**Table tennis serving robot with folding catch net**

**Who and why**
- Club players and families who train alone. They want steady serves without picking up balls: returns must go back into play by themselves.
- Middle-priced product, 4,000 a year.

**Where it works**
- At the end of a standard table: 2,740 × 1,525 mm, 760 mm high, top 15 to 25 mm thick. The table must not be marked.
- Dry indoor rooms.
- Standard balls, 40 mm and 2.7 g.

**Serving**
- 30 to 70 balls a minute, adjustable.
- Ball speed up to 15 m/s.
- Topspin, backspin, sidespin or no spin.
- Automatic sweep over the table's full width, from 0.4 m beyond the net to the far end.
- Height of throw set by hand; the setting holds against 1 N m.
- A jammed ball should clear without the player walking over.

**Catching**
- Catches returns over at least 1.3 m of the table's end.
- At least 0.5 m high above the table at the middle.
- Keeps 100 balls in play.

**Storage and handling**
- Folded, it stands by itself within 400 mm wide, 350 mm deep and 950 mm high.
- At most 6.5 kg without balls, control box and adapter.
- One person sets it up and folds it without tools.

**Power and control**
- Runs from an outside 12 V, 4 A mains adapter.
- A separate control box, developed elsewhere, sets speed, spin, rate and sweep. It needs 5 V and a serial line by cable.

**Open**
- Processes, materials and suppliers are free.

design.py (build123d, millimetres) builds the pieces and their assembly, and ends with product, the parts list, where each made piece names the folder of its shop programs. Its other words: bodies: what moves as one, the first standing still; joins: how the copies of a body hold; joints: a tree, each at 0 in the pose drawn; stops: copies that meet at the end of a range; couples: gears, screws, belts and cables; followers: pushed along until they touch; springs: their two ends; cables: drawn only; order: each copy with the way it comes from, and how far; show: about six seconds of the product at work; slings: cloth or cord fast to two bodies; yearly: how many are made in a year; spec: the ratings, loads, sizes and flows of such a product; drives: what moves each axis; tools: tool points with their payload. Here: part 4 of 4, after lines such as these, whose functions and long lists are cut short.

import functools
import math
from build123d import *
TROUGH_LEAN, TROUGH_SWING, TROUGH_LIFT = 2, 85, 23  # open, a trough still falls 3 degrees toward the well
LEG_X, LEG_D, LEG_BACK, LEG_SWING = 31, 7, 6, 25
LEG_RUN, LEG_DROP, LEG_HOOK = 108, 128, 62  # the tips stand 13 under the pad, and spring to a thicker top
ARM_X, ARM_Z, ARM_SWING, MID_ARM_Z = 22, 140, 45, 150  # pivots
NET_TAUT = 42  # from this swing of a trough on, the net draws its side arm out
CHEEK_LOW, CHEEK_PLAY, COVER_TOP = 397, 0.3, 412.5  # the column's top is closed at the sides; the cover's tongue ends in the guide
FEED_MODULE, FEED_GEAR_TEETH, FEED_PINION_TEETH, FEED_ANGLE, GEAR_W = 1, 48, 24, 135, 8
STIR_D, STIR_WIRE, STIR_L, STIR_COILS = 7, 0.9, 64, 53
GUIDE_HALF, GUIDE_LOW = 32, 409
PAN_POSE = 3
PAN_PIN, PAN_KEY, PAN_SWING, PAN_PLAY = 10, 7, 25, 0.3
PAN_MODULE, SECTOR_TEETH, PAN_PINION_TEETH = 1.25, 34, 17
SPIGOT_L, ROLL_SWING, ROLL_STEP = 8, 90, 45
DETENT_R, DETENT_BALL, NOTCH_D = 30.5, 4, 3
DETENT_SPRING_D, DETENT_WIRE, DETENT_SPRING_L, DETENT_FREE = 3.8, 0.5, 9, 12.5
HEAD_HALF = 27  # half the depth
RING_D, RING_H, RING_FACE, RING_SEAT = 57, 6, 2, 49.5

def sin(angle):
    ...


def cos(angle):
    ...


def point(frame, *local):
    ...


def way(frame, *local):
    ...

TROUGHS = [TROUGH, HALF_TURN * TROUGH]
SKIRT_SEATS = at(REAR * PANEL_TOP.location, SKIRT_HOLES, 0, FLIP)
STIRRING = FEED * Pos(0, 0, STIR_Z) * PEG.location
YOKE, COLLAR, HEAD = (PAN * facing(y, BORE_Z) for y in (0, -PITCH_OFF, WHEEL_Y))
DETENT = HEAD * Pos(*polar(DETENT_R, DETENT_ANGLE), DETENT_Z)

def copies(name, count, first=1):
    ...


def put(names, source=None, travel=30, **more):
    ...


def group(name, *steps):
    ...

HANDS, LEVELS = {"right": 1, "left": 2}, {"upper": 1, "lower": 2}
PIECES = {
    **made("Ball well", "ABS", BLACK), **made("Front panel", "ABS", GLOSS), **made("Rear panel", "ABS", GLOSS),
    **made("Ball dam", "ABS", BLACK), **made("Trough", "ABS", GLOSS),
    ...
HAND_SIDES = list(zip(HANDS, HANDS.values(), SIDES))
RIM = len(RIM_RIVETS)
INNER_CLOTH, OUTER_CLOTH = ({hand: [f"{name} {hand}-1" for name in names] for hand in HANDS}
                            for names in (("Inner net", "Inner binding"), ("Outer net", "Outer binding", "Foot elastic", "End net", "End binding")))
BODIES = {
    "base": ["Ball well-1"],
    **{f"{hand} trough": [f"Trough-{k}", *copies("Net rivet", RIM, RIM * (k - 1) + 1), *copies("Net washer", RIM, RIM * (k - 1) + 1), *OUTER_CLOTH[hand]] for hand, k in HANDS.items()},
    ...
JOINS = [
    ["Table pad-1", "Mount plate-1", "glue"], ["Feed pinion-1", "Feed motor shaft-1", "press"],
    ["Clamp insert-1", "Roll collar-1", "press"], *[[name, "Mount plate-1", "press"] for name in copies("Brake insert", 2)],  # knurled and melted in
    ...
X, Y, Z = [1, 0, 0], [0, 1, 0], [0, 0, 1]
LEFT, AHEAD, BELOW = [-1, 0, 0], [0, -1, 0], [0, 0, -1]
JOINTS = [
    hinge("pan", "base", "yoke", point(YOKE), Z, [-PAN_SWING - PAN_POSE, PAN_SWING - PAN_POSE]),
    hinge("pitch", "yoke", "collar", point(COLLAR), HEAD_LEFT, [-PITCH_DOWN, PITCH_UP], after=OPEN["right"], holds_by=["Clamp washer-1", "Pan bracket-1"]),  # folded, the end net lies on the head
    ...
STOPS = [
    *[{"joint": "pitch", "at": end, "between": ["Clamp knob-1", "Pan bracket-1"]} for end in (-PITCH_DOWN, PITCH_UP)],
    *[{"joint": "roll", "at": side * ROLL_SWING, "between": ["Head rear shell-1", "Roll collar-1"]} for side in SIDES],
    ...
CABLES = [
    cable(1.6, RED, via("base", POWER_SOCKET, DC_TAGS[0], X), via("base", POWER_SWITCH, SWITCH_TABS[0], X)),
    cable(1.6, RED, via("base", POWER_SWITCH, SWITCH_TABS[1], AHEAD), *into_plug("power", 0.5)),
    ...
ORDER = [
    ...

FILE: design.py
    group("server",
          put("Column-1"), put("Pickup bush-1", AHEAD), put("Pickup bush-2", Y), put("Pickup shaft-1", AHEAD, 70),
          put("Feed gear-1", Y), put("Shaft washer-2", Y), put("Shaft screw-2", Y),
          put("Pickup wheel-1", AHEAD, 50),
          group("stirrer", put("Stirrer-1"), put("Stirring spring-1", way(STIRRING, *Z), lead=STIR_L / STIR_COILS, at=point(STIRRING))),
          put("@stirrer", AHEAD), put("Shaft washer-1", AHEAD, 100), put("Shaft screw-1", AHEAD, 100),
          group("feed drive", put("Motor bracket-1"), put(["Feed motor-1", "Feed motor shaft-1"], Y), put(copies("Gearbox screw", 4), AHEAD), put("Feed pinion-1", AHEAD)),
          put("@feed drive", Y), put(copies("Bracket screw", 3), Y, 40), put("Drive board-1", Y, 40), put(copies("Board screw", 4), Y, 40),
          put("Ball guide left-1", LEFT, 40), put(copies("Neck screw", 2, 3), LEFT), put("@wheel head", X, 80),
          put("Ball guide right-1", X, 40), put(copies("Guide screw", 3), X, 40), put(copies("Neck screw", 2), X),
          put("Pan sector-1", Z), put("Sector washer-1", Z), put("Sector screw-1", Z),
          group("pan drive", put("Top cover-1"), put(["Pan servo-1", "Pan servo output-1"], BELOW, 60), put(copies("Servo screw", 4), BELOW, 40), put("Pan pinion-1", BELOW), put("Pinion screw-1", BELOW)),
          put("@pan drive", Z, 40), put(copies("Top cover screw", 2), X), put(copies("Top cover screw", 2, 3), LEFT),
          # All leads are plugged into the open board; the rear cover then closes over them and takes the head cable's grommet in its notch.
          group("rear cover", put("Rear cover-1"), put("Control socket-1", AHEAD, 60), put("Control socket nut-1", Y), put("Power socket-1", Y), put("Power socket nut-1", AHEAD, 60),
                put("Power switch-1", Y), put("Hanger bar-1", Y), put(copies("Hanger washer", 3), AHEAD, 60), put(copies("Hanger screw", 3), AHEAD, 60),
                put("Grommet-1", AHEAD), put("Cable tie-1", in_place="tied")),
          put("@rear cover", Y, 60), put(copies("Rear cover screw", 5), Y, 60),
          put("Channel cover-1", path=[[0, 0, GUIDE_LOW - COVER_TOP - 1], [0, -35, 0], [-140, 0, 0]]), put(copies("Channel screw", 4), AHEAD, 40)),
    put("@server", Z, 200), put(copies("Wing nut", 2), AHEAD),
    group("table mount",
          put("Mount plate-1"), put("Table pad-1", Z), put(copies("Brake insert", 2), AHEAD), put(copies("Support leg", 2), Z, 60),
          put("Leg pin-1", X), put("Leg pin-2", LEFT), put(copies("Leg tip", 2), [0, cos(LEG_HOOK), -sin(LEG_HOOK)]), put(copies("Brake screw", 2), AHEAD)),
    put("@table mount", path=[[0, 0, 30], [0, -200, 0]]), put("Hinge pin-1", X, 140), put(copies("Hinge clip", 2), Y),
    *[put(f"Trough-{k}", way(frame, 1, 0, 0), 100) for k, frame in zip((1, 2), TROUGHS)],
    *[put(copies(name, 2, first), source) for name in ("Pivot sleeve", "Pivot washer", "Pivot wave washer", "Pivot screw") for first, source in ((1, AHEAD), (3, Y))],
    *[put(f"{name}-{k}", path=[[0, y, 0], [x, 0, 0], [0, 0, 700]]) for name in ("Pivot nut washer", "Pivot nut") for k, (x, y) in enumerate(((-35, 36), (35, 36), (-35, -14), (35, -14)), 1)],
    group("net", put("Net sleeve-3"), *[step for hand, k, side in HAND_SIDES for step in (
        put(f"Inner net {hand}-1", [side, 0, 0], 120), put(f"Inner binding {hand}-1", Z, 100), put(f"Net sleeve-{k}", Y),
        put(f"Outer net {hand}-1", [side, 0, 0], 120), put(f"Outer binding {hand}-1", Z, 100), put(f"Foot elastic {hand}-1", BELOW, 50),
        put(f"End net {hand}-1", AHEAD, 280), put(f"End binding {hand}-1", AHEAD, 280))], put("Net skirt-1", BELOW, 60)),
    put("@net", Z, 640), put(copies("Sleeve washer", 3), Y), put(copies("Sleeve screw", 3), Y), put(copies("Sleeve nut", 3), path=[[0, -7, 0], [0, 0, 60]]),
    *[put(copies(name, count, first), source, 10) for name in ("Net washer", "Net rivet")
      for count, first, source in (*[(RIM, RIM * k + 1, way(frame, 0, 0, -1)) for k, frame in enumerate(TROUGHS)], (len(SKIRT_SEATS), 2 * RIM + 1, way(SKIRT_SEATS[0], 0, 0, -1)))],
]

WHEEL_SPEED = 9500 * 6
product = {
    "name": "Table tennis serving robot with folding catch net",
    "yearly": 4000,
    "pieces": PIECES,
    "bodies": BODIES,
    "joins": JOINS,
    "joints": JOINTS,
    "stops": STOPS,
    "couples": [
        {"follows": "feed pinion", "drive": "pickup", "ratio": -FEED_GEAR_TEETH / FEED_PINION_TEETH, "between": ["Feed pinion-1", "Feed gear-1"]},
        {"follows": "pan pinion", "drive": "pan", "ratio": -SECTOR_TEETH / PAN_PINION_TEETH, "between": ["Pan pinion-1", "Pan sector-1"]},
    ],
    "followers": [{"joint": "detent", "between": ["Detent ball-1", "Roll collar-1"], "toward": -1}],
    "springs": [{"copy": "Detent spring-1", "from": ["detent", point(DETENT, 0, 0, DETENT_BALL / 2)], "to": ["head", point(DETENT, 0, 0, DETENT_BALL / 2 + DETENT_SPRING_L)]}],
    # Each net panel moves with one body and is sewn to the next
    "slings": [*[[cloth, f"{hand} arm", "base"] for hand in HANDS for cloth in INNER_CLOTH[hand]], *[[cloth, f"{hand} trough", f"{hand} arm"] for hand in HANDS for cloth in OUTER_CLOTH[hand]]],
    # The pickup's peak is the stalled motor's; the board backs it off at the rated torque, before a ball is crushed.
    "drives": [
        {"joint": "pan", "by": ["Pan servo-1", "Pan servo output-1"], "rated": 0.6, "peak": 1.8, "speed": 170},
        {"joint": "pickup", "by": ["Feed motor-1", "Feed motor shaft-1"], "rated": 0.5, "peak": 1.5, "speed": 180},
        *[{"joint": f"{level} wheel", "by": [f"Wheel motor-{k}", f"Wheel motor shaft-{k}"], "rated": 0.008, "peak": 0.05, "speed": WHEEL_SPEED} for level, k in LEVELS.items()],
    ],
    "tools": [{"on": "Outlet ring-1", "at": point(HEAD, 0, 0, HEAD_HALF + RING_H), "payload_kg": 0.0027}],
    "cables": CABLES,
    "order": ORDER,
    "show": [
        {"move": {f"{hand} trough.slide": TROUGH_LIFT for hand in HANDS}, "seconds": 0.3},
        {"move": {**{f"{hand} trough.turn": NET_TAUT for hand in HANDS}, "mount": 180}, "seconds": 1},
        {"move": {f"{hand} {joint}": swing for hand in HANDS for joint, swing in (("trough.turn", TROUGH_SWING), ("arm", ARM_SWING), ("leg", LEG_SWING))}, "seconds": 1},
        {"move": {"pitch": 15, "roll": ROLL_STEP}, "seconds": 0.7},
        {"move": {"pan": PAN_SWING - PAN_POSE, "pickup": 180, "upper wheel": 1440, "lower wheel": 720}, "seconds": 1, "steady": True},
        {"move": {"pan": -PAN_SWING - PAN_POSE, "pickup": 450, "upper wheel": 3600, "lower wheel": 1800}, "seconds": 1.5, "steady": True},
        {"move": {"pan": 0, "pitch": -10, "roll": 0, "pickup": 630, "upper wheel": 5040, "lower wheel": 2520}, "seconds": 1, "steady": True},
    ],
    "spec": {"grams": 5500, "volts": 12, "watts": 48,  # the mass is an estimate, without control box, adapter and balls
             "loads": [{"joint": "pitch", "newton_metres": 1}]},
}
